**Five-axis gantry CNC router with two tables**

**Why**
- Chair and table makers cut curved solid-wood parts in small mixed batches. Their machines stand idle while blanks are changed and tools are fetched.
- Each machine is ordered by one workshop and put up there, so spares must come from ordinary industrial dealers.

**Work**
- Blanks up to 950 mm long and 90 mm thick; 200 kg of work on each table.
- Top, sides and both ends are worked in one clamping.
- One table is loaded while the other is cut.
- Four tools at hand, each up to 5 kg on a 20 mm shank; the next one is cutting within 5 s.
- At least 6 kW and 20,000 rpm at the tool.
- Rapid travel: 35 m/min level, 25 m/min vertical; turning axes 20 rpm.
- Glued joints fit straight from the machine: within 0.2 mm.

**Site**
- A bay of 6.0 by 4.5 m under a 4.0 m ceiling, with the electrical cabinet's doors open.
- At most 6.5 t, on a plain workshop floor without a foundation.
- 380 V three-phase from a 125 A outlet; compressed air at 6 to 8 bar.
- Hardwood dust all day.

**Safety**
- A stop button at each table. Blanks stay held if air or power fails.
- Electrical equipment to IEC 60204-1.
- Fence, light curtain and dust extraction come from the installer; the fence needs a fixing point on the machine.

**Business**
- 60 machines a year.
- Works cost at most €60,000.
- We are a welding and machining shop. Our milling vises open to 300 mm and our crane lifts 2 t.

---

**1. Loads from the hardest cut**

I choose 7.5 kW spindles for 24,000 rpm. I size for a 20 mm bit at 12,000 rpm: 6 Nm / 0.010 m = 600 N. Estimated moving masses are 510 kg for a table with its work and 790 kg for the saddle with the head. The vertical axis carries about 3.6 kN of that. All three linear axes should start at 3 m/s².

**2. The tables move and the portal stands**

A travelling portal would move about 3,060 kg: 3,060 × 3 = 9.2 kN. A table needs 510 × 3 = 1.5 kN. Two tables on separate beds also let one wait in front while the other is cut. The price is beds 3,000 mm long.

The outer end of a 950 mm blank lies 595 + 475 = 1,070 mm from the middle. A level tool needs 410 mm more, so X travels 1,525 mm to each side. Y travels 2,200 mm and Z 770 mm.

**3. Four spindles in a cross, not a magazine**

A tool rack at one end could lie 3,050 mm away, which is 4.6 s each way at 40 m/min. That alone misses the 5 s. Four spindles set 90° apart turn by 180° in 1.3 s at 135°/s. Lifting and lowering the head by 400 mm adds 1.6 s. Two inverters let the next spindle run up while the last one cuts.

The cross has a cost: when one tool is level, another hangs down. The turning axis comes down to 880 mm, the middle of a 60 mm blank on its rests. The hanging tip is then at 470 mm, 39 mm above the bed covers. The buffers allow 30 mm more, so an overrun leaves 9 mm; with the axis 30 mm lower it would strike a cover. The tables' chains stand at 435 mm, where an overrun leaves only 440 − 435 = 5 mm. The edge of a 160 mm disc tilted by 11° hangs √(410² + 82²) − 410 = 8 mm lower and would strike a chain in an overrun, until Z's lower end is raised as below. The tip is below the table's deck, so the head must stand beside the table, and a level tool reaches in only 410 − 82 = 328 mm. For mid-table the clamps' posts must become more than 660 + 30 − 470 = 220 mm taller and Z's lower end must rise with them, so that even in an overrun the hanging tip clears the bars, whose tops are at 660 mm. How far such posts bend has to be worked out.

**4. A light head that fits the vises**

- The fork is cast in A356 aluminium with 14 mm walls. It is 296 mm deep, so it enters the 300 mm vises.
- The turret is a 6061 hub with four separate outlets, so short cutters reach every face.
- 600 N at 0.41 m asks 246 Nm. A gives 3.2 × 121.5 × 0.8 = 311 Nm through a reducer rated at 412 Nm. C gives 5 × 120 × 0.8 = 480 Nm through one rated at 980 Nm.
- C's reducer is hollow. Cables pass through its sleeve and a slip ring on each turning axis, so none twists.

**5. Air carries the head's weight**

Two cylinders of 63 mm bore with 20 mm rods pull the ram up: 5,600 mm² at 4.8 to 7 bar gives 2.7 to 3.9 kN. The Z screw has a 20 mm lead and gives 15 × 2π / 0.020 × 0.9 = 4.2 kN, so it can hold the 3.6 kN without air. Without power or air its spring brake must hold 3,600 × 0.020 / (2π) = 11.5 Nm, so one rated above that is to be ordered.

**6. Screws for Y, a rack for X**

A 40 mm Y screw has up to 2,460 mm free between nut and bearing. With a root of about 35 mm it whirls near 1,600 rpm if clamped at both ends, but near 1,100 rpm if its sliding tail only supports it; the usual limit, 80% of that, is 880 rpm. At 40 m/min a 20 mm lead would need 2,000 rpm; a 40 mm lead needs 1,000. It gives 19 × 2π / 0.040 × 0.9 = 2.7 kN against 1.5 + 0.6 = 2.1 kN.

The same screw on X would have at least 3,130 mm free and whirl at about 990 rpm even if clamped at both ends, below the speed it needs. X therefore has a rack, a 24-tooth pinion and a 6:1 gearbox: 3.25 kN against 2.4 + 0.6 = 3.0 kN. That is only 8% over, on an estimated mass and without friction or the motor's inertia; gearbox and rack must be rated for its peak torque.

**7. A portal from plate, in pieces the crane can lift**

The cost aim rules out iron castings with large patterns. The frame is laser-cut plate and sawn flat in S235, welded and stress relieved, with only its seats machined. Beam and columns together weigh about 2,270 kg, too much for the crane, so the beam is bolted on with eight M20 screws at each end.

The head hangs 945 mm ahead of the beam's centre and twists it, which calls for a closed box: 500 by 450 mm, 20 mm walls, five diaphragms. It sags 7,750 × 2,280³ / (48 × 210,000 × 1.36 × 10⁹) = 0.007 mm between the columns' haunches. The twist counts for more: up to 7,750 × 945 / 2 × 1,140 / (80,000 × 1.87 × 10⁹) = 0.000028 rad, or 0.036 mm at a hanging tip 1,305 mm below the beam's centre. Buttresses put each column's foremost foot 445 mm ahead of the beam's face, toward the head at 720 mm.

**8. Blanks held at two points, by air**

Two bars on each table roll by hand and carry three clamps each. A clamp of 50 mm bore pulls down with 1,649 mm² × 0.6 MPa = 990 N and opens to 102 mm. Two of them hold a blank with 2 × 2 × 990 × 0.3 = 1,190 N of friction. A cut at one clamp loads it alone with 600 N, and beyond it with more, but it holds only 594 N. Before release the bore must grow or the cut at a blank's ends be limited. A check valve traps the air, and the hand valves keep their position without power.

**9. Dust, cables and stops**

Fixed covers lie over the Y screws and rails, and bellows over Z. The guide blocks of X, Y and Z have double wipers. X and Z get metered oil. Four sockets on the left column part the machine from its cabinet. Three stop buttons, on the panel and both pedestals, act through a two-channel safety relay. The controller, with its drives and inverters, is bought.

**Making**

- Frames: S235; rail and bearing seats are machined after welding.
- Bed covers, chain guards and cabinet walls: DC01 sheet, 2 to 3 mm, cut and bent.
- Fork and C housing: sand cast, then faced and bored. The housing is too wide for a vise, so its floor has holes to screw it down.
- Bearing housings and trunnions: turned from C45.
- Clamp bars: our own 6063 extrusion, about 300 m a year.
- Fork arm covers: vacuum-formed ABS.
- Bought: rails, screws, reducers, servos, spindles, slip rings, chains, valves.

**Assembly and service**

1. Stand the columns, bolt the rear tie between them, set the beds on both ties, level and dowel.
2. Fit Y rails and screws, then tables, covers, the tables' chains and their guards.
3. Lift on the beam, square and dowel it; fit X rails, rack and saddle.
4. Fit Z rails, screw, ram and cylinders.
5. Build the head on a bench and lift it into the C housing from below.
6. Add bars, clamps, the other chains and hoses; wire the cabinet, set the torque limits of A and C and test the stops.
7. In service, the Y nuts are greased from the tables' outer sides, with each table run back past its chain's guard, and the drive housing's lid comes off with its cables in place.

**Check against the brief**

- Blanks: met; tables 1,090 mm wide, clamps open to 102 mm.
- 200 kg a table: met. The drive moves it, and a bar 110 mm tall sags 1,000 × 1,197³ / (48 × 69,000 × 7.38 × 10⁶) = 0.07 mm when both bars share the full load evenly. A quarter more on one bar makes that 1.25 × 0.07 = 0.09 mm. Bars 80 mm tall would sag 0.16 and 0.20 mm, which is the whole joint tolerance.
- Top, sides and ends: partly met. The clamp discs hide up to 170 mm of the top at each clamp, and the rods stand against one side. At a blank's ends the clamps hold too little for the hardest cut until section 8's change is made. Whether the top may stay unworked under the discs, and that side at the rods, is a question to the buyer. Blanks thinner than about 60 mm must be packed up on their rests for level drilling at half their thickness. Level drilling into the long side of a blank in mid-table: missed; the taller posts of section 3 are to cure it, but only for a blank alone on its table, with the other four clamps taken off and their air ports plugged. The level tool and the one opposite take 2 × 410 = 820 mm, and a bar 1,240 mm long has only 620 mm on either side of its middle. The model below has neither these posts nor Z's lower end raised to suit them, and can't be released without them.
- Loading during cutting: met; the fork's corners, when it is turned askew, reach 720 + 340 = 1,060 mm ahead of the beam's face, and the waiting deck begins at 1,660 − 575 = 1,085 mm. Its bars stand out 50 mm further, but lie below the fork. A level tool turned forward reaches 1,130 mm, which the controller must bar over that table.
- Four tools, 20 mm shanks: met. One of 5 kg with none opposite adds 5 × 9.81 × 0.41 = 20 Nm to A's 246, within its 311 Nm. A disc over about 160 mm will not pass the fork. 5 s: about 3 s plus ramps, to be tested.
- Spindle: met, 7.5 kW and 24,000 rpm.
- Speeds: met by the gearing; 40 and 30 m/min, 22.5 rpm. But Y's 35 m/min take 875 of section 6's 880 rpm, too close on an estimated root: the screw's tail must be clamped or the screw made thicker.
- 0.2 mm joints: to be tested. The ram's blocks are 203 mm apart and a hanging tool's tip is 1,228 mm below their middle, so play there grows sixfold; the blocks must be ordered preloaded.
- Bay: met; about 5.3 by 3.9 m with doors open, 3.56 m high. The table chains' loops reach 270 mm ahead of the beds, and paint on the floor would keep nobody's legs out of their way. A fixed guard of 3 mm sheet therefore stands along each loop's whole path and ends 303 mm ahead of the bed. It has a roof ahead of the table and is open on top where the table passes over.
- Mass: 5.9 t estimated, to be weighed; 24 feet carry about 2.4 kN each on average.
- Supply: met; spindles and servos take about 2 × 7.5 + 11 = 26 kW, and the 125 A plug gives √3 × 380 × 125 = 82 kVA; clamps at 6 bar.
- Dust: to be tested. X rails and rack lie open and rely on wipers and cleaning; if that fails, X needs a cover.
- Stop buttons: met; their circuit in the bought controller is to be tested. Held blanks: met without power; without air the check valves trap the pressure, but how long the seals keep it is to be tested. IEC 60204-1: to be tested.
- Fence: met; M12 holes in the columns' outer sides.
- Vises: met for the fork if it is cast less than 4 mm oversize, as its drawing must demand; the C housing is screwed down instead. Crane: met; the heaviest lift is the beam, about 1,200 kg.
- The servos of A and C can peak at 870 and 1,340 Nm, so their drives are limited to the 412 and 980 Nm for which the reducers are rated.
- Spares: met for rails, bearings, belt, seals and valves, which are standard sizes; spindles and slip rings may have to come from their makers. Does the buyer accept that, or should a spare of each come with the machine?
- €60,000: not costed; 60 machines a year: not shown. Both need quotes and our hours per machine.

design.py (build123d, millimetres) builds the pieces and their assembly, and ends with product, the parts list, where each made piece names the folder of its shop programs. Part 1 of 7:

FILE: design.py
"""Five-axis gantry CNC router: two tables under a fixed portal, and a fork head with four spindles."""
from collections import defaultdict
from functools import cache
from math import acos, asin, atan2, cos, degrees, hypot, pi, radians, sin, sqrt, tan

from build123d import *


UP, DOWN, RIGHT, LEFT, BACK, FRONT = (0, 0, 1), (0, 0, -1), (1, 0, 0), (-1, 0, 0), (0, 1, 0), (0, -1, 0)
SIDES = (-1, 1)
CUT = Mode.SUBTRACT
PITCH = {3: 0.5, 4: 0.7, 5: 0.8, 6: 1, 8: 1.25, 10: 1.5, 12: 1.75, 16: 2, 20: 2.5, 24: 3}
CLEAR = {3: 3.4, 4: 4.5, 5: 5.5, 6: 6.6, 8: 9, 10: 11, 12: 13.5, 16: 17.5, 20: 22}
HEAD = {3: 5.5, 4: 7, 5: 8.5, 6: 10, 8: 13, 10: 16, 12: 18, 16: 24, 20: 30}
SINK = {5: 10, 6: 11, 8: 15, 10: 18, 12: 20}
SUNK, FLUSH_M10, SUNK_M10 = 7, 10, 11  # depths of counterbores
WASHER = {6: (6.4, 12, 1.6), 10: (10.5, 20, 2), 12: (13, 24, 2.5), 16: (17, 30, 3)}  # ISO 7089
CLINCH = {4: (5.4, 7.9, 2), 5: (6.4, 8.7, 2), 6: (8.7, 11, 4)}  # press nuts for sheet: hole, body, height
ALL_ROUND = [(a, b) for a in SIDES for b in SIDES]

# Axes: x from the middle of the portal, y from the beam's face, z from the floor
X_NOW, X_END = 15, 1525  # the ends of all working strokes
Y_NOW, Y_FRONT, Y_REAR = (-1375, -1575), -1660, 540  # middle of the tables
Z_ENDS = (-440, 330)  # at the lower end a level tool reaches the middle of a blank 60 thick on the clamps' rests, and the idle tool clears the bed covers even in an overrun
# A limit switch trips just past the working stroke, and the buffer stands an overrun past it; from full speed X and Y stop in 31 and Z in 20
SWITCH_PAST, OVERRUN, Z_OVERRUN = 4, 40, 30
X_LIMIT, Y_LIMITS, Z_LIMITS = X_END + OVERRUN, (Y_FRONT - OVERRUN, Y_REAR + OVERRUN), (Z_ENDS[0] - Z_OVERRUN, Z_ENDS[1] + Z_OVERRUN)
C_NOW, C_END, C_Y = -50, 400, -720
A_NOW, A_Z = 20, 1320

# Size 35 profile rails and flanged blocks, on seats that are machined after welding
RAIL_W, RAIL_H, RAIL_PITCH, RAIL_SINK = 34, 29, 80, 12
GUIDE_H, BLOCK_L, BLOCK_W, BLOCK_HOLES = 48, 112, 100, (31, 41)
SEAT_W, SEAT_H, BLOCK_SEAT = 50, 15, 2
DATUM_PIN, DATUM_EVERY, Z_SHOULDER = (5, 20), 6, 4  # a rail is pushed against pins beside every sixth screw, or on Z against a shoulder
DOWEL, DOWEL_FIT = (10, 40), 0.02  # its hole is so much smaller in one piece, and larger in the other
BUFFER, Z_BUFFER = (50, 50, 10), (25, 30, 8)  # diameter, length, stud
SWITCH_FACE, SWITCH_TAIL, SWITCH_GAP, SWITCH_LUG, SWITCH_REACH = 28, 22, 2, (30, 10), BUFFER[1] + OVERRUN - SWITCH_PAST  # what trips a switch passes in front of it
FIT, WIDE_FIT, LEAD = 0.04, 0.16, 0.5  # play of a pilot in its seat, the same where a coupling or the controller takes up the offset, and the seat's lead-in

# Ball screws 40 mm, nuts to DIN 69051, 30 x 62 support bearings in pairs
SCREW_D, JOURNAL_D, STUB_D, Y_LEAD, Z_LEAD = 40, 30, 25, 40, 20
NUT_D, NUT_FLANGE, NUT_PCD, NUT_DROP, NUT_HOUSING_L = 63, 16, 78, 70, 80
NUT_SCREWS = [(x, z) for x in (-35, 35) for z in (-20, -60)]
END_PLATE, BEARING_D, BEARING_W, BEARING_Z = 20, 62, 30, -20
TAIL_FLOAT = 3  # the motor's end locates a screw; the tail's pair has no cap and slides in its housing, this far clear of the shoulder
CUP_D, CUP_FLANGE_D, CUP_FLANGE, CUP_PCD, CAP_T = 76, 110, 12, 94, 10
CUP_BORE, SPOT_D, SPOT = CUP_D + 0.6, CUP_FLANGE_D + 4, 3  # the tails' housings and the X drive stand in seats so deep, milled after welding
COUPLING_Z, COUPLING_L = 38, 90

# Servo flanges: square, pilot, bolt circle, screw, flange thickness, shaft diameter and length
SERVO = {180: (114.3, 200, 12, 18, 35, 79), 130: (110, 145, 8, 12, 22, 55), 80: (70, 90, 6, 8, 19, 35)}
SERVO_L = {"Y": 250, "X": 230, "Z": 270, "C": 220, "A": 180}
MOTOR_SEAT_L, SEAT_CORNER, SEAT_BORE, SEAT_WINDOW = {180: 165, 130: 140}, 8, 104, 64

# Beds
BED_X, BED_FRONT, BED_REAR = 595, -2360, 640
TUBE_W, TUBE_H, TUBE_WALL, TUBE_R, TUBE_X, TUBE_Z = 100, 150, 10, 14, 195, 150
BED_HALF, TUBE_TOP = TUBE_X + TUBE_W / 2, TUBE_Z + TUBE_H
HEAD_PLATE_Y = -2170
TUBE_Y = (HEAD_PLATE_Y + END_PLATE, BED_REAR - END_PLATE)
TUBE_L, TUBE_MID, Y_SPAN = TUBE_Y[1] - TUBE_Y[0], sum(TUBE_Y) / 2, BED_REAR - HEAD_PLATE_Y - SPOT
Y_RAIL_L, Y_RAIL_Z = 2760, TUBE_TOP + SEAT_H
CARRIAGE_Z = Y_RAIL_Z + GUIDE_H
Y_SCREW_Z, Y_STOP, Y_SWITCH = CARRIAGE_Z - NUT_DROP, (108, 372), (-50, CARRIAGE_Z - SWITCH_GAP - SWITCH_FACE)
BED_FLOOR_Z, BED_RIBS = TUBE_Z + 15, (-1750, -1250, -750, -250, 250)
LEAD_X, LEAD_Z = (-118, 118), BED_FLOOR_Z + 44  # the limit switches' leads
PLINTH = ((335, 85), (BED_HALF, 285))
PLINTH_L, TOWER_HALF = 120, 142
FOOT_BAR, FOOT_X, FOOT_BARS = (840, 80, 25), 385, (-1960, -700, 520)
NOSE_T, NOSE_SCREWS, TAIL_SCREWS = 12, (220, (255, 325)), (220, (255, 290))
NOSE = ((248, 235, 10), (335, 375, 45), (252, 428, 20))
COVER_T, COVER_EAVE, COVER_SCREW_X, COVER_SCREWS = 3, 305, 90, (BED_FRONT + NOSE_T / 2, BED_REAR - 12)
COVER_RIB, COVER_RIB_Y = (60, 30, 3, 5), (BED_FRONT + NOSE_T + 3, BED_REAR - 5)  # two tubes under a cover: a step of 1000 N bends it 10 of the 13 that it clears the carriage
TIE, TIE_Z, TIE_Y, TIE_SCREW_X, TIE_PAD = (200, 80, 8, 12), 25, (-1350, 225), 300, 20  # the ties under the beds
TIE_HALF, TIE_FLANGE = (945, 1120), 20
TIE_BOLTS, TIE_PINS, PAD_PIN_Y = [(y, z) for y in (-145, 145) for z in (90, 150)], [(y, 120) for y in (-145, 145)], 27

# Cable chains: width, radius of the bend
LINK_H, LINK_PITCH, LINK_SIDE, LINK_BAR, SHOE_T, SHOE_L = 50, 62.5, 8, 6, 5, 60
CHAIN = {"Y": (110, 150), "X": (130, 125), "Z": (110, 95)}
CHAIN_SCREWS = [(-25, y) for y in (-25, 25)]
TRAY_T, TRAY_Z, TRAY_Y, TRAY_ARMS = 4, 85, (-2300, -850), (-1850, -1100)
TRAY_BRACKET_T, TRAY_BRACKET_SCREWS = 8, [(x, z) for x in (230, 280) for z in (125, 165)]  # on the outer end of each plinth
Y_CHAIN_X, Y_CHAIN_FIXED, Y_CHAIN_MOVING, Y_CHAIN_RUNS = 490, -1000, -425, 1820
Y_BRACKET_Y, HOSE_Y, HOSE_Z = Y_CHAIN_MOVING - 25, (Y_CHAIN_MOVING + 110, Y_CHAIN_MOVING + 170), 490
LOOP_HALF, LOOP_Y, LOOP_Z = CHAIN["Y"][0] / 2 + 16, (-2660, -2330, -2190), (20, 430, 448)  # the guard round a loop's front end stands against the tray's sides; behind its step it is lower, as the table passes over it
LOOP_WALL, LOOP_LIP, LOOP_SCREW_Z, LOOP_HOLES = (-2188, TRAY_Y[1]), 20, TRAY_Z + 17, (-2280, -2215, -2159, -1734, -1304, -879)  # a wall goes on along the tray's outer side; the last four holes are its own
X_CHAIN_Y, X_CHAIN_FIXED, X_CHAIN_BEND, X_CHAIN_GAP = 335, -385, -1265, 5
Z_CHAIN_X, Z_CHAIN_Y, Z_CHAIN_ENDS, Z_CHAIN_BEND = -130, -320, (2335, 2660), 3260
BRACKET_T, BRACKET_W, BRACKET_SCREWS = 6, 60, [(35, y) for y in (-16, 16)]

# Tables
TABLE_W, TABLE_L, TABLE_Z, CROSS_BEAM = 1090, 1150, 540, (40, 100)
CHEEK, CHEEK_SCREWS, DECK_T = (20, 80), (475, 520), 5
CARRIAGE_T, CARRIAGE_HALF, Y_BLOCKS, Y_NUT = 18, 372, (-370, -40), -160
CARRIAGE_Y, CARRIAGE_NOTCH = (TUBE_Y[0] + BUFFER[1] - Y_LIMITS[0], TUBE_Y[1] - BUFFER[1] - Y_LIMITS[1]), (138, 20)  # the buffers meet it in a notch at each end
GREASE_Y, GREASE_Z = Y_NUT + NUT_FLANGE / 2, 395  # the ball nut is greased from a nipple in the outer girder
GIRDER_X, GIRDER_T, GIRDER_FOOT = 340, 20, (-460, 315)
GUIDE_RAIL, GUIDE_Z, GUIDE_SCREWS, GUIDE_SINK = (20, 17.5), 500, range(-510, 511, 60), 8.5  # the bars roll on size 20 profile rails
BAR_BLOCK, BAR_BLOCK_HOLES = (92, 44, 30), [(25 * a, 16 * b) for a, b in ALL_ROUND]  # length, width and height of its long block
LOCK_X, LOCK, LOCK_SPINDLE = 75, (24, 60), 13  # a rail clamp beside each block; its spindle stands so far from the rail's foot
LOCK_HOLES, SLIDER_SUNK = [(LOCK_X, 16 * s) for s in SIDES], 6
BAR_STOPS, BAR_STOP_Z = (475, 510), 462  # toward the other table, where the clamps' valves then pass 25 apart, and away from it
DECK_SCREWS = [(x, s * (TABLE_L - CROSS_BEAM[0]) / 2) for x in (-450, 0, 450) for s in SIDES]
MANIFOLD_X, MANIFOLD_H, MANIFOLD_SCREWS = 505, 25, (-500, 500)
CLAMP_HOSE_D, SLACK_X, SLACK_L, SLACK_RISE = 8, 531, 180, (95, 60)  # a clamp's hose lies so far along the deck's edge, and rises over this length and height to its port
BAR_W, BAR_H, BAR_L, BAR_Z, BAR_WALL, BAR_SCREW_X, BAR_CAP = 130, 110, 1240, 550, 8, 38, 5
T_SLOT, BAR_CAP_SCREWS = (14, 26, 8, 12), (15, 70)
SLIDER, SLIDER_GAP = (175, 45, 90), 1
SLIDER_GROOVE = (SLIDER_GAP - BAR_BLOCK[2], GUIDE_Z - LOCK[1] / 2 - 1, GUIDE_Z + LOCK[1] / 2 + 1)  # floor, lower and upper flank
BARS = ((-221, 293), (-145, 285))
# Each clamp: where it stands along its bar, and how far it is open
CLAMPS = ((((-375, 0), (20, 0), (400, 0)), ((-255, 0), (100, 0), (450, 0))),
          (((-470, 55), (-40, 55), (400, 0)), ((-385, 0), (75, 0), (430, 0))))
CLAMP_BASE, CLAMP_D, CLAMP_TOP, CLAMP_BORE, CLAMP_STROKE = 15, 76, 180, 50, 100
PLUG_TOP, PISTON_H, ROD_D, DISC_Z, DISC_D, DISC_T = 35, 18, 20, 190, 170, 12
REST_Z, REST_PCD, REST_SUNK, DISC_SUNK = (178, 188), 56, 3.5, 5  # the blank lies on a rest as wide as the disc, which shuts to 2 above it
CLAMP_PCD, CLAMP_PORTS, T_NUT_Y = 64, (31, 150), 47
PISTON_RELIEF, PISTON_SUNK, ROD_SEAT = 3, 10, 3  # the relief lets air in at the top of the stroke, and the seat centres the rod
ROD_FLATS = (17, *REST_Z)  # spanner size, from, to
VALVE_X, VALVE, VALVE_SCREW, KNOB_AT = 155, (90, 40, 50), 30, (12, 34)
AIR_PORT, CHECK_VALVE_L, PRESSURE_SWITCH_L = (9.73, 0.907), 20, 45  # G 1/8: diameter and pitch

# Portal
BEAM_L, BEAM_H, BEAM_D, BEAM_WALL, BEAM_Z, BEAM_LID = 3600, 500, 450, 20, 1775, 12
BEAM_TOP, BEAM_BOX = BEAM_Z + BEAM_H / 2, BEAM_L - 2 * BEAM_LID
BEAM_LID_SCREWS = [(s * (BEAM_D - BEAM_WALL) / 2, z) for s in SIDES for z in (-150, 150)]
DIAPHRAGMS, X_RAILS, X_RAIL_L = (-1100, -550, 0, 550, 1100), 200, 3594
BEAM_PORTS, X_TRAY, X_TRAY_SCREWS = (-60, 0, 60), (-1750, -345), [(x, y) for x in (-1700, -1100, -520) for y in (-73, 73)]
X_SHOE_SCREWS = [(X_CHAIN_FIXED + x, y) for x, y in CHAIN_SCREWS]
X_CABLE_EXIT = -250
DRIVER_HOLE, LIFTING_HOLES = 36, [(900 * a, 150 * b) for a, b in ALL_ROUND]  # over the beam's bolts, and M20 for eye bolts
RACK_Y, RACK, RACK_HOLE, RACK_L, RACK_SCREWS, RISER = 25, 24, 9, 3560, range(-1750, 1751, 125), 24
PINION_D, X_RATIO = 50.93, 6  # module 2, 24 teeth, helical
GEARBOX_PILOT, GEARBOX_PCD, GEARBOX_SHAFT = 90, 120, 32
COLUMN_W, COLUMN_WALL, HAUNCH, COLUMN_CAP, SOLE = 440, 15, 220, 24, (40, 60)
COLUMN_X, COLUMN_TOP = (BEAM_L - COLUMN_W) / 2, BEAM_Z - BEAM_H / 2 - COLUMN_CAP
KNEES, BUTTRESS, COLUMN_RIBS, COLUMN_PAD = (180, 580, 1075), 390, (620, 1030), 25
COLUMN_FEET = ((270, -595), (20, -670), (270, -225), (270, 195), (-490, -285), (-100, 285))
BEAM_BOLTS, BEAM_PINS = [(x, y) for x in (-380, -200, -20, 160) for y in (-150, 150)], ((-290, 0), (120, 0))
HATCH, HATCH_Z, HATCH_SCREWS = (260, 160), 290, [(x, z) for x in (-145, 145) for z in (-70, 70)]
SOCKETS, SOCKET_CUT, SOCKET_SCREWS = (-90, -30, 30, 90), (36, 86), [(16 * a, 51.5 * b) for a, b in ALL_ROUND]  # size 16B bulkhead housing
TIE_PORT, COLUMN_EARTH = (-70, 133), (-60, 0)
FENCE_HOLES = (1180, 1290)  # M12 in the middle of a column's outer side
X_STOP_Z, STRIKER_T, STOP_BLOCK = 1462, 20, (60, 55, 76)
STOP_SCREWS, STOP_BUFFER_Y = (-24, 24), -30
X_STOP_X = X_LIMIT + STRIKER_T / 2 + BUFFER[1] + STOP_BLOCK[0] / 2

# Saddle and ram
SADDLE_BACK, SADDLE_T, SADDLE_HALF, SADDLE_Z, X_BLOCKS = BLOCK_SEAT - SEAT_H - GUIDE_H, 25, 400, (1405, 2670), 140
SADDLE_FACE, Z_RAIL_X, Z_RISER = SADDLE_BACK - SADDLE_T, 140, (40, 90)
Z_RAIL_Y, Z_RAIL_L, Z_FOOT = SADDLE_FACE - Z_RISER[1], 1210, 1430
Z_RISER_Z, Z_SPAN = (Z_FOOT + END_PLATE, SADDLE_Z[1]), SADDLE_Z[1] + END_PLATE - Z_FOOT - SPOT
RAM_BACK, RAM_T, RAM_HALF, RAM_Z, Z_BLOCKS, Z_NUT = Z_RAIL_Y - GUIDE_H, 24, 255, (1870, 2440), (2037, 2240), 2200
RAM_FACE, Z_SCREW_Y, Z_STOP = RAM_BACK - RAM_T, RAM_BACK + NUT_DROP, (78, RAM_BACK + 17)
CROWN_SCREWS = [(s * Z_RAIL_X, y) for s in SIDES for y in (-110, -155)]
RAM_FOOT_T, RAM_FOOT_SCREWS, GUARD_SCREWS = 15, (-240, -212, 212, 240), (-140, 140)
RIB_Z, RIB_SCREWS = (Z_FOOT + END_PLATE + Z_BUFFER[1] - Z_LIMITS[0], SADDLE_Z[1] - Z_BUFFER[1] - Z_LIMITS[1]), (2025, 2110, 2230)
BELLOWS_HALF, BELLOWS_BACK, FOLD, FOLDS, RAM_NOTCH, SADDLE_FOOT = 190, -112, 21, 26, 196, 163  # the bellows fold up into a notch in the ram
LEDGE_T, LEDGE_SCREWS = 6, [(s * Z_RAIL_X, RAM_BACK + 20) for s in SIDES]
Z_SWITCH_X, Z_SWITCHES = -50 - SWITCH_GAP - SWITCH_FACE, (Z_NUT - NUT_HOUSING_L + Z_ENDS[0] - SWITCH_PAST, Z_NUT + Z_ENDS[1] + SWITCH_PAST)  # beside the nut housing
OIL_BLOCK, OIL_SCREWS, OIL_Z, OIL_SLOT, RIB_PORT = (110, 20, 18), (-47, 47), {"saddle": 2235, "ram": 2335}, 2297, (RAM_BACK + 12, 2160)
BALANCE_X, BALANCE_Y, BALANCE_Z, BALANCE_L, BALANCE_HOLES, LUG_T = 335, -150, 2385, 1061, 56.5, 25
POST_T, POST_X, POST_SCREWS = 8, -325, (-16, 16)
SHELF_Z, SHELF_T, X_PLATE_T, PINION_Y = 2078, 15, 15, RACK_Y + RACK - 2 + PINION_D / 2
X_SEAT, X_DRIVE_Z = (119, 87), SHELF_Z + SHELF_T - SPOT + X_PLATE_T
X_PLATE_SCREWS, GEARBOX_L = [(x, y) for x in (-95, 95) for y in (-55, 55)], 166
BOX_Z, BOX_BACK, BOX_T, BOX_SCREWS = (2200, 2625), 420, 3, [(x, z) for x in (-378, 378) for z in (2250, 2575)]
LID_SCREWS, SERVICE_Y, SERVICE_Z = (120, 370), 20, (2355, 2545)
RECEIVER, RECEIVER_D, RECEIVER_L, RECEIVER_SCREWS, RECEIVER_FOOT = (145, 295), 230, 490, (-130, 130), 60
SERVICE_SCREW, LID_Z, LID_SCREW_Z = 42, BOX_Z[1] + 3, BOX_Z[1] - 14
BUSHES, ROOF_PORTS, LID_FRONT = (16, 32, 50), [(x, -20) for x in (-300, -40, 300)], 4  # holes for cables and hoses; they stay when the lid comes off
SIDE_PORTS = [(SERVICE_Y + y, SERVICE_Z[0] - 85) for y in (-15, 15)] + [(SERVICE_Y + y, SERVICE_Z[1] - 95) for y in (-15, 15)]
BOARD_PLUGS = [(24 * k - 36, 27) for k in range(4)] + [(0, -27), (32, -27)]  # four limit switches, the trunk, the lubricator
BOARD, BOARD_AT, BOARD_HOLES = (110, 70, 1.6), (-200, 2330), [(x, y) for x in (-50, 50) for y in (-30, 30)]
CABLE_SLOT = (-276, 2500)

# C axis, about its own centre line
HOUSING_R, HOUSING_Z, HOUSING_WALL, HOUSING_FLANGE, HOUSING_FLOOR = 180, (1920, 2260), 15, 30, (1950, 1975)
HOUSING_BACK, HOUSING_BOLTS = RAM_FACE - C_Y, [(x, z) for x in (-222, 222) for z in (1955, 2045, 2135, 2225)]
HOUSING_PINS = [(x, 2090) for x in (-222, 222)]  # reamed once C is parallel to Z
CLAMPING_HOLES = [(135 * s, y) for s in SIDES for y in (130, 210, 290, 370)]  # in its floor, to screw the casting down for milling
HOOD_R, HOOD_T, HOOD_DECK, HOOD_TOP, HOOD_LID, LIP_H = 165.5, 1.5, 2420, 2770, 35, 20
LID_R, LID_HOLE, SHELL_SEAM = 22, 10, 0.6
HOOD_SCREWS = [(s, y) for s in SIDES for y in (60, 380)]
C_PILOT, C_SEAT_D, C_CASE_PCD, C_OUTPUT_D, C_OUTPUT_PCD, C_TOP = 210, 256, 232, 170, 130, 2030
C_MOTOR_Y, C_CASE_H, C_CASE_BORE, C_CASE_BACK, C_LID_T, C_RATIOS = 105, 52, 174, 175, 15, (30, -4)
C_LID_Z, C_LID_SCREWS = C_TOP + C_CASE_H, [(x, 150) for x in (-85, 85)]
C_CASE_SCREWS = [(96 * cos(radians(a)), 96 * sin(radians(a))) for a in (0, -55, -125, 180)]
C_CASE_PINS, C_CASE_PIN = [(96 * cos(radians(a)), 96 * sin(radians(a))) for a in (-25, 155)], (8, 80)  # two dowels in the reducer set the gears' centres and the seal's
C_GREASE_PORTS = [(62 * s, -10) for s in SIDES]  # relief plug and nipple
SLEEVE_D, SLEEVE_BORE, SLEEVE_FLANGE, SEAL_D, SLEEVE_GROOVE = 60, 48, (75, 6), 80, (56.9, 40, 2.7)  # the groove takes a 57 x 2 O-ring
SLEEVE_PIN, SLEEVE_PIN_X, SLEEVE_PIN_PROUD, SLEEVE_PLAY = (4, 16), 33, 5, 0.2  # a pin in the C flange turns the sleeve, whose flange has end play under the reducer
SLEEVE_TOP, SLEEVE_SCREW_Z, SLEEVE_SCREWS = C_LID_Z + C_LID_T + 30, C_LID_Z + C_LID_T + 18, (45 - C_NOW, 135 - C_NOW)  # two set screws hold the drive tube
DRIVE_TUBE, DRIVE_TUBE_SEAT, C_RING_D, C_RING_Z, TORQUE_PIN = (50, 3), 40, 120, (2360, 2590), (-48, 8)  # C's slip ring rides on this tube above the motor; its pin's place and size
MAST_Y, MAST_FOOT_Y, MAST_TOP, MAST_SCREWS = -75, -92, 2630, (-15, 15)
C_FLANGE_D, C_FLANGE_T = 340, 45
C_RECESS, FORK_PILOT, FORK_BOLT_SUNK = 4, 100, 12
SLEEVE_SEAT = C_FLANGE_T - C_RECESS - SLEEVE_FLANGE[1]

# Fork and turret, about the point where A and C cross
FORK_HALF, FORK_R, FORK_TOP, FORK_WALL, FORK_ROOF = 270, 148, 550, 14, 20
FORK_WINDOW = ((85, 235), (130, 235), (130, 365), (55, 440))
FORK_BOLTS = [(s * 145 * cos(radians(a)), 145 * sin(radians(a))) for s in SIDES for a in (-45, -15, 15, 45)]
BOSS_D, BOSS_BORE, BOSS_FLANGE, BOSS_X, A_PILOT, A_CASE_PCD, A_BEARING = 198, 130, 146, 180, 160, 175, (100, 140, 20)
EAR_Y, COVER_EARS, MOTOR_EARS, FORK_VENTS = 115, (90, 380), (450, 510), [(175, FORK_R, z) for z in (200, 490)]
CAP_GAP = 0.3  # a cap bears on its bearing's ring, not on the seat
ARM_COVER, ARM_COVER_T, ARM_COVER_R, COVER_CORNER, COVER_SEAM = 45, 3, 22, 36, 0.6
A_MOTOR_Z, A_PLATE_T, A_TEETH, BELT_X, BELT_W, A_RATIO = 485, 10, (32, 48), 294, 15, 81
HUB, HUB_W, HUB_SEAT, HUB_BORE, HUB_PILOT, TRUNNION_D, TRUNNION_PCD = 200, 160, 60, 45, 5, 110, 80
A_OUTPUT_X, RETAINER_T, RING_MOUNT_T, DRIVING_PIN = (164, 240), 10, 24, 32
OUTLET_H, OUTLET_END, SPINDLE_D, SPINDLE_TAIL, SPINDLE_FLANGE, SPINDLE_SCREW = 150, 130, 120, 70, 15, 54
# Cooling air comes in through a mesh beyond the fork's cheek, runs down round the spindle to its fan, and leaves through the ducts in its body and flange
AIR_BORE, AIR_ROOM_H, AIR_INLETS, MESH_Z, MESH, MESH_SCREW = 132, 105, [(24 * u, 12 * v) for u in (-1, 0, 1) for v in SIDES], 174, (96, 54, 3), 42
FAN_PORT_Z, SPINDLE_FAN, AIR_DUCTS = 112, (124, 132), (100, 12, 12)  # the ducts' circle, number and diameter
BARRIER_X, BARRIER_Y = -14, 12  # the air barrier's inlet in a spindle's tail, beside its cable
OUTLET_TOP, COLLET_Z, TOOL_Z = HUB / 2 + OUTLET_H, 325, 410

# Cabinet and button pedestals
CABINET_AT, CABINET, CABINET_FEET, FOOT_TUBE, SKIN = (2235, -1655), (570, 1210, 2140), 100, (100, 4, 8), 2
PANEL, PANEL_Z, SCREEN, SCREEN_AT = (510, 1675), 952.5, (396, 222), (25, 1398)
PANEL_SCREWS = [(x, z) for x in (-242, 242) for z in (160, 680, 1220, 1745)]
BUTTONS, SHELVES = [(x, z) for z in (1097, 1026) for x in (-120, -20, 80, 180)], (880, 750)
SHELF_HALF, SHELF_REACH, SHELF_CHEEK, KEYBOARD_PORT = 230, 165, (150, 62), (-190, 990)
DOOR, DOOR_Y, DOOR_LAP, DOOR_POST = (540, 1880, 20), 290, 30, (40, 2, 4)  # width, height and depth of a leaf, its middle, and how far it laps its opening
DOOR_SEAL, DOOR_SWING, HINGES_Z, LOCKS_Z = (12, 6, 2), 120, (-750, 0, 750), (-450, 450)  # the foam's width, thickness and squeeze
FAN_Z, FAN_DEPTH, FAN_CUT, LOCK_CUT = -600, 120, 292, (22.5, 20.2)  # standard cut-outs of a filter fan and a quarter-turn lock
GRIP, VENT_SLOT, BUTTON_L = (-25, 1704), (-230, 210, CABINET[2] - 42, CABINET[2] - 34), 42
FLOOR_PORTS = ((-150, -300), (-150, -240), (180, -480))  # leads to the pedestals and the handwheel
TERMINALS, TERMINALS_Z, POWER_SUPPLY, POWER_SUPPLY_Z, LUG = (400, 60, 50), 520, (130, 125, 120), 760, 8  # on the back wall
MAIN_SWITCH, MAIN_SWITCH_Z, SWITCH_KNOB, MAINS_PORT = (160, 240, 120), 1200, 64, (200, HATCH_Z)  # on the back wall
FUSE_BOARD, FUSE_BOARD_Z = (300, 160, 90), 1560  # on the back wall
EARTH_STUDS, STUD_D, TOOTHED_T = {"back": (240, 430), "door": (480, 150), "panel": (-190, 1110)}, 8, 0.8  # each on a patch of bare metal
ANCHOR_PCD, POLE_PORT = 220, 45
PEDESTALS = ((-245, -2470), (1335, -2235))
POLE_D, POLE_WALL, POLE_TOP, PEDESTAL_FOOT, PEDESTAL_LANES = 60, 4, 790, (260, 12), (-115, 1380)  # their leads' lanes on the floor
DESK_W, DESK = 120, ((-80, 0), (-80, 40), (15, 175), (65, 175), (65, 0))


# Features that many pieces share. Each works on the part that is being built.
HOLES = []  # the drilled, tapped, reamed and bored holes of the piece that was built last


def facing(at, way):
    return Plane(origin=at, z_dir=way)


def circle_of(d, count, start=0):
    return [(d / 2 * cos(a), d / 2 * sin(a)) for a in (radians(start + 360 * k / count) for k in range(count))]


def both_sides(half):
    return [*half, *[(-p[0], *p[1:]) for p in reversed(half)]]


def oblong(u0, u1, v0, v1, r=0):
    return [(u0, v0, r), (u1, v0, r), (u1, v1, r), (u0, v1, r)]


def on_x(x):
    return Plane.YZ.offset(x)


def on_y(y):
    """Sketch plane with x and z, whose normal points to the front."""
    return Plane.XZ.offset(-y)


def on_z(z):
    return Plane.XY.offset(z)


def outline(corners):
    """A face through corners (u, v) or (u, v, radius)."""
    spots, ends, edges = [Vector(*c[:2]) for c in corners], [], []
    for k, (c, p) in enumerate(zip(corners, spots)):
        a, b = (spots[k - 1] - p).normalized(), (spots[(k + 1) % len(spots)] - p).normalized()
        r, half = c[2] if len(c) > 2 else 0, acos(max(-1, min(1, a.dot(b)))) / 2
        ends.append((p + a * (r / tan(half)), p + (a + b).normalized() * (r / sin(half) - r), p + b * (r / tan(half))) if r else (p, None, p))
    for (start, middle, end), after in zip(ends, ends[1:] + ends[:1]):
        if middle is not None:
            edges.append(Edge.make_three_point_arc(start, middle, end))
        if (after[0] - end).length > 1e-6:
            edges.append(Edge.make_line(end, after[0]))
    return Face(Wire(edges))


def plate(plane, corners, thickness, mode=Mode.ADD):
    extrude(plane * outline(corners), amount=thickness, dir=plane.z_dir, mode=mode)


def block(x, y, z, mode=Mode.ADD):
    plate(on_z(min(z)), oblong(*sorted(x), *sorted(y)), abs(z[1] - z[0]), mode)


def rods(points, way, d, length, mode=Mode.ADD):
    add([Solid.make_cylinder(d / 2, length, facing(p, way)) for p in points], mode=mode)


def turned(profile, axis=Axis.Z, mode=Mode.ADD):
    """Revolves corners (radius, place along the axis)."""
    side = Plane(origin=axis.position, z_dir=axis.direction).x_dir
    revolve(Plane(origin=axis.position, x_dir=side, z_dir=side.cross(axis.direction)) * outline(profile), axis, mode=mode)


def ring(hole, d, z0, z1, edge=0.5):
    """Profile of a ring with broken edges."""
    a, b = hole / 2, d / 2
    inner = [(a + edge, z1), (a, z1 - edge), (a, z0 + edge), (a + edge, z0)] if hole else [(0, z1), (0, z0)]
    return [(b - edge, z0), (b, z0 + edge), (b, z1 - edge), (b - edge, z1), *inner]


def folded(plane, path, t, r, length):
    """A bent sheet: path is one face, and the metal lies to the left of it."""
    spots = [Vector(*p) for p in path]
    ways = [(b - a).normalized() for a, b in zip(spots, spots[1:])]
    near, far = [], []
    for p, a, b in zip(spots, ways[:1] + ways, ways + ways[-1:]):
        q, turn = p + Vector(-a.Y - b.Y, a.X + b.X) * (t / (1 + a.dot(b))), a.cross(b).Z
        radii = (0, 0) if abs(turn) < 1e-9 else (r + t, r) if turn > 0 else (r, r + t)
        near.append((p.X, p.Y, radii[0]))
        far.append((q.X, q.Y, radii[1]))
    plate(plane, near + far[::-1], length)


def drill(points, way, d, depth, sink=None, reamed=False):
    """Plain holes, with a counterbore (diameter, depth) if they have one."""
    HOLES.extend(dict(at=tuple(p), way=way, d=d, depth=depth, sink=sink, reamed=reamed) for p in points)
    rods(points, way, d, depth, CUT)
    if sink:
        rods(points, way, *sink, CUT)


def bore(points, way, d, depth, lead=0.0):
    """Milled bores; a seat has a lead-in chamfer."""
    HOLES.extend(dict(at=tuple(p), way=way, d=d, depth=depth, lead=lead) for p in points)
    hole = Solid.revolve(Plane.XZ * outline([(0, 0), (d / 2 + lead, 0), *[(d / 2, lead)] * (lead > 0), (d / 2, depth), (0, depth)]), 360, Axis.Z)
    add([facing(p, way) * hole for p in points], mode=CUT)


def clearance(points, way, m, depth, sunk=0):
    drill(points, way, CLEAR[m], depth, (SINK[m], sunk) if sunk else None)


def tap(points, way, m, depth, blind=False, pitch=None):
    """Tapped holes; a blind one is drilled three pitches deeper and ends in the drill's point."""
    pitch = pitch or PITCH[m]
    core, deep = round(m - pitch + 0.001, 1), depth + 3 * pitch * blind
    HOLES.extend(dict(at=tuple(p), way=way, d=core, depth=deep, tap=m, pitch=pitch, thread=depth, blind=blind) for p in points)
    section = [(0, 0), (m / 2, 0), (m / 2, depth), *([(core / 2, depth), (core / 2, deep), (0, deep + 0.3 * core)] if blind else [(0, depth)])]
    hole = Solid.revolve(Plane.XZ * outline(section), 360, Axis.Z)
    add([facing(p, way) * hole for p in points], mode=CUT)


def clinch_holes(points, way, m, depth):
    drill(points, way, CLINCH[m][0], depth)


def dowel_holes(points, way, d, depth, tight):
    drill(points, way, d + (-DOWEL_FIT if tight else DOWEL_FIT), depth, reamed=True)


def rail_holes(length):
    count = int((length - 40) // RAIL_PITCH) + 1
    return [RAIL_PITCH * (k - (count - 1) / 2) for k in range(count)]


def datum_pins(length):
    holes = rail_holes(length)
    return [(x, -(RAIL_W + DATUM_PIN[0]) / 2) for x in holes[(len(holes) - 1) % DATUM_EVERY // 2::DATUM_EVERY]]


def block_holes(across, along):
    """Screw holes of four guide blocks, as (across the rails, along them)."""
    return [(s * across + a * BLOCK_HOLES[1], v + b * BLOCK_HOLES[0]) for s in SIDES for v in along for a in SIDES for b in SIDES]


def servo_holes(frame):
    return circle_of(SERVO[frame][1], 4, 45)


CUP_HOLES = circle_of(CUP_PCD, 4, 45)
NUT_HOLES = [(s * NUT_PCD / 2 * cos(radians(a)), NUT_PCD / 2 * sin(radians(a))) for s in SIDES for a in (-45, -15, 15, 45)]
BALANCE_SCREWS = [(a * BALANCE_HOLES / 2, b * BALANCE_HOLES / 2) for a, b in ALL_ROUND]
SPINDLE_HOLES = [(a * SPINDLE_SCREW, b * SPINDLE_SCREW) for a, b in ALL_ROUND]
TRUNNION_HOLES, A_CASE_HOLES, CLAMP_HOLES = circle_of(TRUNNION_PCD, 6), circle_of(A_CASE_PCD, 8, 22.5), circle_of(CLAMP_PCD, 3, 60)
GEARBOX_HOLES, SLIP_RING_HOLES, REST_HOLES = circle_of(GEARBOX_PCD, 4, 45), circle_of(A_CASE_PCD, 4), circle_of(REST_PCD, 3, 60)
C_CASE_HOLES, C_OUTPUT_HOLES = circle_of(C_CASE_PCD, 8, 22.5), circle_of(C_OUTPUT_PCD, 8)


# Beds and ties
def make_bed_tube():
    with BuildPart() as p:
        with BuildSketch(Plane.XZ):
            RectangleRounded(TUBE_W, TUBE_H, TUBE_R)
            RectangleRounded(TUBE_W - 2 * TUBE_WALL, TUBE_H - 2 * TUBE_WALL, TUBE_R - TUBE_WALL, mode=CUT)
        extrude(amount=TUBE_L / 2, both=True)
        drill([(0, 0, -TUBE_H / 2)], UP, 8, TUBE_WALL)  # vent for welding
    return p.part


def make_bed_floor():
    with BuildPart() as p:
        Box(2 * TUBE_X - TUBE_W, TUBE_L, 15, align=(Align.CENTER, Align.CENTER, Align.MIN))
        rods([(0, y + 250 - TUBE_MID, 0) for y in BED_RIBS], UP, 60, 15, CUT)  # oil and dust fall through
    return p.part


def make_bed_rib():
    with BuildPart() as p:
        plate(on_y(6), oblong(TUBE_W / 2 - TUBE_X, TUBE_X - TUBE_W / 2, 0, 58), 12)
        rods([(-100, 6, 29)], FRONT, 26, 12, CUT)  # way for the front limit switch's lead
    return p.part


def screw_seat(y, way):
    """In an end plate of a bed: the slot that the screw is lowered into, and holes for its bearing and buffers."""
    rods([(0, y, Y_SCREW_Z)], way, CUP_BORE, END_PLATE, CUT)
    block((-22, 22), (y, y + way[1] * END_PLATE), (Y_SCREW_Z, 450), CUT)
    tap([(u, y, Y_SCREW_Z + v) for u, v in CUP_HOLES], way, 8, END_PLATE)
    tap([(s * Y_STOP[0], y, Y_STOP[1]) for s in SIDES], way, BUFFER[2], END_PLATE)


def make_switch_lug():
    w, t = SWITCH_LUG
    with BuildPart() as p:
        plate(on_z(-t), [(-w / 2, -w / 2, 8), (w / 2, -w / 2, 8), (w / 2, SWITCH_REACH), (-w / 2, SWITCH_REACH)], t)
        tap([(0, 0, 0)], DOWN, 12, t, pitch=1)
    return p.part


def make_bed_front_plate(side=1):
    """side: the end of the plinth that carries the tray bracket."""
    with BuildPart() as p:
        plate(on_y(END_PLATE), both_sides([(*PLINTH[0], 20), PLINTH[1], (BED_HALF, TUBE_TOP), (TOWER_HALF, TUBE_TOP, 10), (TOWER_HALF, 400, 10)]), END_PLATE)
        screw_seat(0, BACK)
        rods([(0, 0, Y_SCREW_Z)], BACK, SPOT_D, SPOT, CUT)
        tap([(side * x, 0, z) for x, z in TRAY_BRACKET_SCREWS], BACK, 8, END_PLATE)
    return p.part


def make_left_bed_front_plate():
    return make_bed_front_plate(-1)


def make_bed_rear_plate():
    with BuildPart() as p:
        plate(on_y(0), both_sides([(BED_HALF, TUBE_Z - 10, 10), (BED_HALF, TUBE_TOP + 10, 5), (TOWER_HALF, TUBE_TOP + 10, 10), (TOWER_HALF, NOSE[2][1])]), END_PLATE)
        screw_seat(0, FRONT)
        tap([(x, 0, LEAD_Z) for x in LEAD_X], FRONT, 16, END_PLATE, pitch=1.5)  # glands of the switches' leads
        clearance([(u, 0, Y_SCREW_Z + v) for u, v in servo_holes(180)], FRONT, 12, END_PLATE)
        tap([(s * TAIL_SCREWS[0], 0, z) for s in SIDES for z in TAIL_SCREWS[1]], FRONT, 8, END_PLATE)
        tap([(s * COVER_SCREW_X, COVER_SCREWS[1] - BED_REAR, NOSE[2][1]) for s in SIDES], DOWN, 6, 13, blind=True)
    return p.part


def make_plinth_skirt():
    (x0, z0), (x1, z1) = PLINTH
    top = (x1 + 0.09 * (x0 - x1), z1 + 0.09 * (z0 - z1))
    with BuildPart() as p:
        folded(on_y(PLINTH_L), both_sides([(-top[0], top[1]), (-x0, z0)]), 8, 12, PLINTH_L)
    return p.part


def make_plinth_web():
    with BuildPart() as p:
        plate(on_y(12), both_sides([(*PLINTH[0], 20), (BED_HALF + 9, 265), (BED_HALF, 265), (BED_HALF, TUBE_Z)]), 12)
    return p.part


def make_nose_arm():
    reach = BED_FRONT + NOSE_T - HEAD_PLATE_Y
    with BuildPart() as p:
        plate(on_x(-10), [(0, 200), (0, 292), (reach + 40, 345), (reach, 345), (reach, 238), (reach + 40, 238)], 20)
        tap([(0, reach, z) for z in NOSE_SCREWS[1]], BACK, 8, 18, blind=True)
    return p.part


def make_foot_bar():
    with BuildPart() as p:
        Box(*FOOT_BAR, align=(Align.CENTER, Align.CENTER, Align.MAX))
        tap([(s * FOOT_X, 0, 0) for s in SIDES], DOWN, 24, FOOT_BAR[2])
    return p.part


def make_tie_bar():
    with BuildPart() as p:
        Box(2 * TIE_SCREW_X + 70, *FOOT_BAR[1:], align=(Align.CENTER, Align.CENTER, Align.MAX))
        clearance([(s * TIE_SCREW_X, 0, 0) for s in SIDES], DOWN, 16, FOOT_BAR[2])
        dowel_holes([(s * TIE_SCREW_X, PAD_PIN_Y, 0) for s in SIDES], DOWN, DOWEL[0], FOOT_BAR[2], False)
    return p.part


def rail_seat(length):
    with BuildPart() as p:
        Box(length, SEAT_W, SEAT_H, align=(Align.CENTER, Align.CENTER, Align.MAX))
        tap([(x, 0, 0) for x in rail_holes(length)], DOWN, 8, SEAT_H)
        dowel_holes([(x, y, 0) for x, y in datum_pins(length)], DOWN, DATUM_PIN[0], SEAT_H, True)
    return p.part


def make_y_rail_seat():
    return rail_seat(Y_RAIL_L)


def make_x_rail_seat():
    return rail_seat(BEAM_BOX)


def make_nose_plate():
    with BuildPart() as p:
        plate(on_y(NOSE_T), both_sides(NOSE), NOSE_T)
        clearance([(s * NOSE_SCREWS[0], 0, z) for s in SIDES for z in NOSE_SCREWS[1]], BACK, 8, NOSE_T, SUNK)
        tap([(s * COVER_SCREW_X, NOSE_T / 2, NOSE[2][1]) for s in SIDES], DOWN, 6, 13, blind=True)
    return p.part


def make_tail_plate():
    with BuildPart() as p:
        plate(on_y(6), both_sides([(128, 392, 6), (128, NOSE[0][1]), *NOSE]), 6)
        rods([(s * TAIL_SCREWS[0], 0, z) for s in SIDES for z in TAIL_SCREWS[1]], BACK, CLEAR[8], 6, CUT)
    return p.part


def make_bed_cover():
    (x0, z0, _), (x1, z1, r) = NOSE[1:]
    eave = (-COVER_EAVE, z1 + (z0 - z1) * (COVER_EAVE - x1) / (x0 - x1))
    with BuildPart() as p:
        folded(on_y(COVER_RIB_Y[1]), both_sides([eave, (-x1, z1)]), COVER_T, 4, COVER_RIB_Y[1] - BED_FRONT)
        rods([(s * COVER_SCREW_X, y, z1) for s in SIDES for y in COVER_SCREWS], UP, CLEAR[6], COVER_T, CUT)
    return p.part


def make_cover_rib():
    w, h, wall, r = COVER_RIB
    with BuildPart() as p:
        with BuildSketch(on_y(COVER_RIB_Y[1])):
            RectangleRounded(w, h, r)
            RectangleRounded(w - 2 * wall, h - 2 * wall, r - wall, mode=CUT)
        extrude(amount=COVER_RIB_Y[1] - COVER_RIB_Y[0])
    return p.part


def tray(length, width):
    with BuildPart() as p:
        folded(on_x(-length / 2), both_sides([(-width / 2 - 16, 30), (-width / 2 - 16, -TRAY_T)]), TRAY_T, 5, length)
    return p.part


def make_y_chain_tray():
    with BuildPart() as p:
        add(tray(TRAY_Y[1] - TRAY_Y[0], CHAIN["Y"][0]))
        clinch_holes([(Y_CHAIN_FIXED - sum(TRAY_Y) / 2 + x, y, 0) for x, y in CHAIN_SCREWS], DOWN, 6, TRAY_T)
        for s in SIDES:  # for the loop's guard; alike on both sides, so that a tray fits either bed
            clinch_holes([(y - sum(TRAY_Y) / 2, s * LOOP_HALF, LOOP_SCREW_Z - TRAY_Z) for y in LOOP_HOLES], (0, -s, 0), 6, TRAY_T)
    return p.part


def make_tray_arm():
    under = TRAY_Z - TRAY_T
    with BuildPart() as p:
        plate(on_y(4), [(0, 170), (0, 250), (30, 250), (150, under, 10), (Y_CHAIN_X + 70 - BED_HALF, under), (Y_CHAIN_X + 70 - BED_HALF, under - 30, 5), (110, under - 30, 10)], 8)
    return p.part


def make_tray_bracket():
    under, end = TRAY_Z - TRAY_T, Y_CHAIN_X + 70
    with BuildPart() as p:
        plate(on_y(TRAY_BRACKET_T / 2), [(212, 108, 5), (212, 182, 5), (298, 182, 5), (390, under, 10), (end, under), (end, under - 25, 5), (350, under - 25, 10), (298, 108, 10)], TRAY_BRACKET_T)
        rods([(x, TRAY_BRACKET_T / 2, z) for x, z in TRAY_BRACKET_SCREWS], FRONT, CLEAR[8], TRAY_BRACKET_T, CUT)
    return p.part


def make_chain_hood():
    with BuildPart() as p:
        folded(on_x(0), both_sides([(100, 205), (100, 355)]), 4, 5, 300)
    return p.part


def make_chain_hood_end():
    with BuildPart() as p:
        plate(on_x(0), both_sides([(100, 205), (100, 355, 9)]), 4)
    return p.part


def make_loop_guard():
    (front, step, rear), (low, under, top) = LOOP_Y, LOOP_Z
    with BuildPart() as p:
        folded(on_y(rear), both_sides([(-LOOP_HALF, low), (-LOOP_HALF, top - COVER_T)]), COVER_T, 4, rear - front)
        block((-100, 100), (step, rear), (under, top), CUT)
        for s in SIDES:
            clearance([(s * (LOOP_HALF + COVER_T), y, LOOP_SCREW_Z) for y in LOOP_HOLES[:2]], (-s, 0, 0), 6, COVER_T)
    return p.part


def make_loop_guard_end():
    x = LOOP_HALF + COVER_T
    with BuildPart() as p:
        plate(on_y(0), both_sides([(x, LOOP_Z[0]), (x, LOOP_Z[2], 7)]), COVER_T)
    return p.part


def make_loop_guard_wall():
    length, middle = LOOP_WALL[1] - LOOP_WALL[0], sum(LOOP_WALL) / 2
    with BuildPart() as p:
        folded(on_y(length / 2), [(LOOP_LIP, LOOP_Z[2]), (0, LOOP_Z[2]), (0, LOOP_Z[0])], COVER_T, 4, length)
        clearance([(COVER_T, y - middle, LOOP_SCREW_Z) for y in LOOP_HOLES[2:]], LEFT, 6, COVER_T)
    return p.part


def tie(half):
    with BuildPart() as p:
        with BuildSketch(Plane.YZ):
            RectangleRounded(*TIE[:2], TIE[3])
            RectangleRounded(TIE[0] - 2 * TIE[2], TIE[1] - 2 * TIE[2], TIE[3] - TIE[2], mode=CUT)
        extrude(amount=half, both=True)
        drill([(0, 0, -TIE[1] / 2)], UP, 8, TIE[2])  # vent for welding
    return p.part


def make_front_tie():
    return tie(TIE_HALF[0])


def make_rear_tie():
    return tie(TIE_HALF[1])


def make_tie_pad():
    with BuildPart() as p:
        Box(70, FOOT_BAR[1], TIE_PAD, align=(Align.CENTER, Align.CENTER, Align.MIN))
        tap([(0, 0, TIE_PAD)], DOWN, 16, TIE_PAD)
        dowel_holes([(0, PAD_PIN_Y, TIE_PAD)], DOWN, DOWEL[0], TIE_PAD, True)
    return p.part


def make_tie_flange():
    with BuildPart() as p:
        plate(on_x(0), oblong(-180, 180, TIE_Z - 10, 195, 10), TIE_FLANGE)
        clearance([(0, y, z) for y, z in TIE_BOLTS], RIGHT, 20, TIE_FLANGE)
        dowel_holes([(0, y, z) for y, z in TIE_PINS], RIGHT, DOWEL[0], TIE_FLANGE, False)
        rods([(0, *TIE_PORT)], RIGHT, 56, TIE_FLANGE, CUT)
    return p.part


# Columns, with +x outward
COLUMN_OUT, COLUMN_IN, COLUMN_DEPTH = COLUMN_W / 2, -COLUMN_W / 2 - HAUNCH, BEAM_D - 2 * COLUMN_WALL
COLUMN_WAIST = [(COLUMN_IN, COLUMN_TOP), (-COLUMN_OUT, KNEES[2]), (-COLUMN_OUT, KNEES[1]), (COLUMN_IN, KNEES[0])]
BUTTRESS_SLOPE = atan2(KNEES[1] - SOLE[1], BUTTRESS)


def make_column_face():
    with BuildPart() as p:
        plate(on_y(COLUMN_WALL / 2), [(COLUMN_OUT, SOLE[1]), (COLUMN_OUT, COLUMN_TOP), COLUMN_WAIST[0], *[(*c, 25) for c in COLUMN_WAIST[1:3]], COLUMN_WAIST[3], (COLUMN_IN, SOLE[1])], COLUMN_WALL)
        plate(on_y(COLUMN_WALL / 2), oblong(-HATCH[0] / 2, HATCH[0] / 2, HATCH_Z - HATCH[1] / 2, HATCH_Z + HATCH[1] / 2, 15), COLUMN_WALL, CUT)
        tap([(x, -COLUMN_WALL / 2, HATCH_Z + z) for x, z in HATCH_SCREWS], BACK, 6, COLUMN_WALL)
    return p.part


def make_column_front():
    with BuildPart() as p:
        add(make_column_face())
        tap([(X_STOP_X - COLUMN_X, -COLUMN_WALL / 2, X_STOP_Z + z) for z in STOP_SCREWS], BACK, 10, COLUMN_WALL)
    return p.part


def make_column_outer_wall():
    with BuildPart() as p:
        block((COLUMN_OUT - COLUMN_WALL, COLUMN_OUT), (-COLUMN_DEPTH / 2, COLUMN_DEPTH / 2), (SOLE[1], COLUMN_TOP))
        tap([(COLUMN_OUT, 0, z) for z in FENCE_HOLES], LEFT, 12, COLUMN_WALL)
    return p.part


def make_column_inner_wall():
    top, upper, lower, bottom = (Vector(*c) for c in COLUMN_WAIST)
    ends = [end + (knee - end).normalized() * (COLUMN_WALL * HAUNCH / abs(knee.Y - end.Y)) for end, knee in ((top, upper), (bottom, lower))]  # square edges, which leave a vee for the weld
    with BuildPart() as p:
        folded(on_y(COLUMN_DEPTH / 2), [ends[0], upper, lower, ends[1]], COLUMN_WALL, 25, COLUMN_DEPTH)
    return p.part


def make_column_pad():
    with BuildPart() as p:
        block((COLUMN_IN, COLUMN_IN + COLUMN_PAD), (-COLUMN_DEPTH / 2, COLUMN_DEPTH / 2), (SOLE[1], KNEES[0]))
        tap([(COLUMN_IN, y, z) for y, z in TIE_BOLTS], RIGHT, 20, COLUMN_PAD)
        dowel_holes([(COLUMN_IN, y, z) for y, z in TIE_PINS], RIGHT, DOWEL[0], COLUMN_PAD, True)
        rods([(COLUMN_IN, *TIE_PORT)], RIGHT, 56, COLUMN_PAD, CUT)
    return p.part


def make_column_rib():
    with BuildPart() as p:
        plate(on_z(0), oblong(COLUMN_WALL - COLUMN_OUT, COLUMN_OUT - COLUMN_WALL, -COLUMN_DEPTH / 2, COLUMN_DEPTH / 2, 10), COLUMN_WALL)
        Hole(110)
    return p.part


def make_column_cap():
    with BuildPart() as p:
        block((COLUMN_IN, COLUMN_OUT), (-BEAM_D / 2, BEAM_D / 2), (-COLUMN_CAP, 0))
        plate(on_z(-COLUMN_CAP), oblong(-60, 60, -105, 105, 20), COLUMN_CAP, CUT)
        tap([(x, y, 0) for x, y in BEAM_BOLTS], DOWN, 20, COLUMN_CAP)
        drill([(x, y, 0) for x, y in BEAM_PINS], DOWN, 15.97, COLUMN_CAP, reamed=True)
    return p.part

def make_column_sole():
    thick = SOLE[1] - SOLE[0]
    with BuildPart() as p:
        plate(on_z(-thick / 2), [(COLUMN_OUT, BEAM_D / 2), (COLUMN_IN, BEAM_D / 2), (COLUMN_IN, -BEAM_D / 2), (-COLUMN_OUT, -BEAM_D / 2), (-COLUMN_OUT, -BEAM_D / 2 - BUTTRESS), (COLUMN_OUT, -BEAM_D / 2 - BUTTRESS)], thick)
        with BuildSketch(on_z(-thick / 2)):
            for (x, y), turn in zip(COLUMN_FEET, (170, 90, 180, 185, 35, -90)):
                with Locations(Pos(x, y) * Rot(0, 0, turn) * Pos(75, 0)):
                    SlotCenterToCenter(150, 70)
        extrude(amount=thick)
        block((COLUMN_IN - 80, COLUMN_IN), (35 - BEAM_D / 2, BEAM_D / 2), (-thick, thick), CUT)
        tap([(x, y, thick / 2) for x, y in COLUMN_FEET], DOWN, 24, thick)
        tap([(*COLUMN_EARTH, thick / 2)], DOWN, 8, thick)
    return p.part


def make_buttress_side():
    with BuildPart() as p:
        plate(on_x(-COLUMN_WALL / 2), [(0, SOLE[1]), (0, KNEES[1]), (-BUTTRESS, SOLE[1])], COLUMN_WALL)
    return p.part


def make_buttress_front():
    length = hypot(BUTTRESS, KNEES[1] - SOLE[1])
    with BuildPart() as p:
        block((COLUMN_WALL - COLUMN_OUT, COLUMN_OUT - COLUMN_WALL), (COLUMN_WALL / tan(BUTTRESS_SLOPE), length - COLUMN_WALL * tan(BUTTRESS_SLOPE)), (-COLUMN_WALL, 0))
    return p.part


def make_hatch_lid():
    with BuildPart() as p:
        plate(on_y(4), oblong(-160, 160, -100, 100, 8), 4)
        rods([(x, 0, z) for x, z in HATCH_SCREWS], BACK, CLEAR[6], 4, CUT)
    return p.part


def make_connector_plate():
    with BuildPart() as p:
        add(make_hatch_lid())
        for x in SOCKETS:
            plate(on_y(4), oblong(x - SOCKET_CUT[0] / 2, x + SOCKET_CUT[0] / 2, -SOCKET_CUT[1] / 2, SOCKET_CUT[1] / 2, 2), 4, CUT)
        tap([(x + u, 4, z) for x in SOCKETS for u, z in SOCKET_SCREWS], FRONT, 4, 4)
    return p.part


def make_stop_block():
    w, d, h = STOP_BLOCK
    with BuildPart() as p:
        block((-w / 2, w / 2), (-d, 0), (-h / 2, h / 2))
        clearance([(0, -d, z) for z in STOP_SCREWS], BACK, 10, d, SUNK_M10)
        tap([(-w / 2, STOP_BUFFER_Y, 0)], RIGHT, 10, 20, blind=True)
    return p.part


# Beam, about its centre: a box of four wide flats. The diaphragms are welded to three of them from the open back, and the back wall closes it.
BEAM_SCREWS = [(s * (COLUMN_X + x), y) for s in SIDES for x, y in BEAM_BOLTS]


def make_beam():
    """The underside, which is bolted to the columns."""
    under = -BEAM_H / 2
    with BuildPart() as p:
        block((-BEAM_BOX / 2, BEAM_BOX / 2), (-BEAM_D / 2, BEAM_D / 2), (under, under + BEAM_WALL))
        clearance([(x, y, under) for x, y in BEAM_SCREWS], UP, 20, BEAM_WALL)
        drill([(s * (COLUMN_X + x), y, under) for s in SIDES for x, y in BEAM_PINS], UP, 16.03, BEAM_WALL, reamed=True)
        drill([(-COLUMN_X, y, under) for y in BEAM_PORTS], UP, BUSHES[2], BEAM_WALL)  # cable ways
    return p.part


def make_beam_top():
    top = BEAM_H / 2
    with BuildPart() as p:
        block((-BEAM_BOX / 2, BEAM_BOX / 2), (-BEAM_D / 2, BEAM_D / 2), (top - BEAM_WALL, top))
        drill([(x, y, top) for x, y in BEAM_SCREWS], DOWN, DRIVER_HOLE, BEAM_WALL)
        tap([(x, y, top) for x, y in LIFTING_HOLES], DOWN, 20, BEAM_WALL)
        drill([(X_CABLE_EXIT, X_CHAIN_Y - BEAM_D / 2 + y, top) for y in BEAM_PORTS], DOWN, BUSHES[2], BEAM_WALL)
        tap([(x, X_CHAIN_Y - BEAM_D / 2 + y, top) for x, y in X_TRAY_SCREWS + X_SHOE_SCREWS], DOWN, 6, BEAM_WALL)
    return p.part


def make_beam_wall():
    with BuildPart() as p:
        Box(BEAM_BOX, BEAM_WALL, BEAM_H - 2 * BEAM_WALL)
        for s in SIDES:
            tap([(s * BEAM_BOX / 2, 0, z) for y, z in BEAM_LID_SCREWS if y > 0], (-s, 0, 0), 8, 19, blind=True)
    return p.part


def make_diaphragm():
    y, z = BEAM_D / 2 - BEAM_WALL, BEAM_H / 2 - BEAM_WALL
    with BuildPart() as p:
        plate(on_x(-6), oblong(-y, y, -z, z, 25), 12)
        plate(on_x(-6), oblong(-150, 175, -150, 150, 70), 12, CUT)
    return p.part


def make_beam_lid():
    with BuildPart() as p:
        plate(on_x(0), oblong(-BEAM_D / 2, BEAM_D / 2, -BEAM_H / 2, BEAM_H / 2, 3), BEAM_LID)
        clearance([(BEAM_LID, y, z) for y, z in BEAM_LID_SCREWS], LEFT, 8, BEAM_LID)
    return p.part


def make_rack_seat():
    with BuildPart() as p:
        Box(RACK_L, RACK + 1, RISER, align=(Align.CENTER, Align.MIN, Align.MAX))
        tap([(x, RACK_HOLE, 0) for x in RACK_SCREWS], DOWN, 6, 15, blind=True)
    return p.part


def make_x_chain_tray():
    middle = sum(X_TRAY) / 2
    with BuildPart() as p:
        add(tray(X_TRAY[1] - X_TRAY[0], CHAIN["X"][0] + 34))
        rods([(x - middle, y, 0) for x, y in X_TRAY_SCREWS + X_SHOE_SCREWS], DOWN, CLEAR[6], TRAY_T, CUT)
    return p.part


# Screw drives, with z outward from the end plate's outer face
def make_bearing_housing():
    body, flange, seat, inner = CUP_D / 2, CUP_FLANGE_D / 2, BEARING_D / 2, BEARING_Z - 8
    with BuildPart() as p:
        turned([(26, inner), (body - 1, inner), (body, inner + 1), (body, 0), (flange - 0.5, 0), (flange, 0.5), (flange, CUP_FLANGE - 1), (flange - 1, CUP_FLANGE),
                (seat + 1, CUP_FLANGE), (seat, CUP_FLANGE - 1), (seat, BEARING_Z), (26, BEARING_Z)])
        clearance([(x, y, CUP_FLANGE) for x, y in CUP_HOLES], DOWN, 8, CUP_FLANGE)
    return p.part
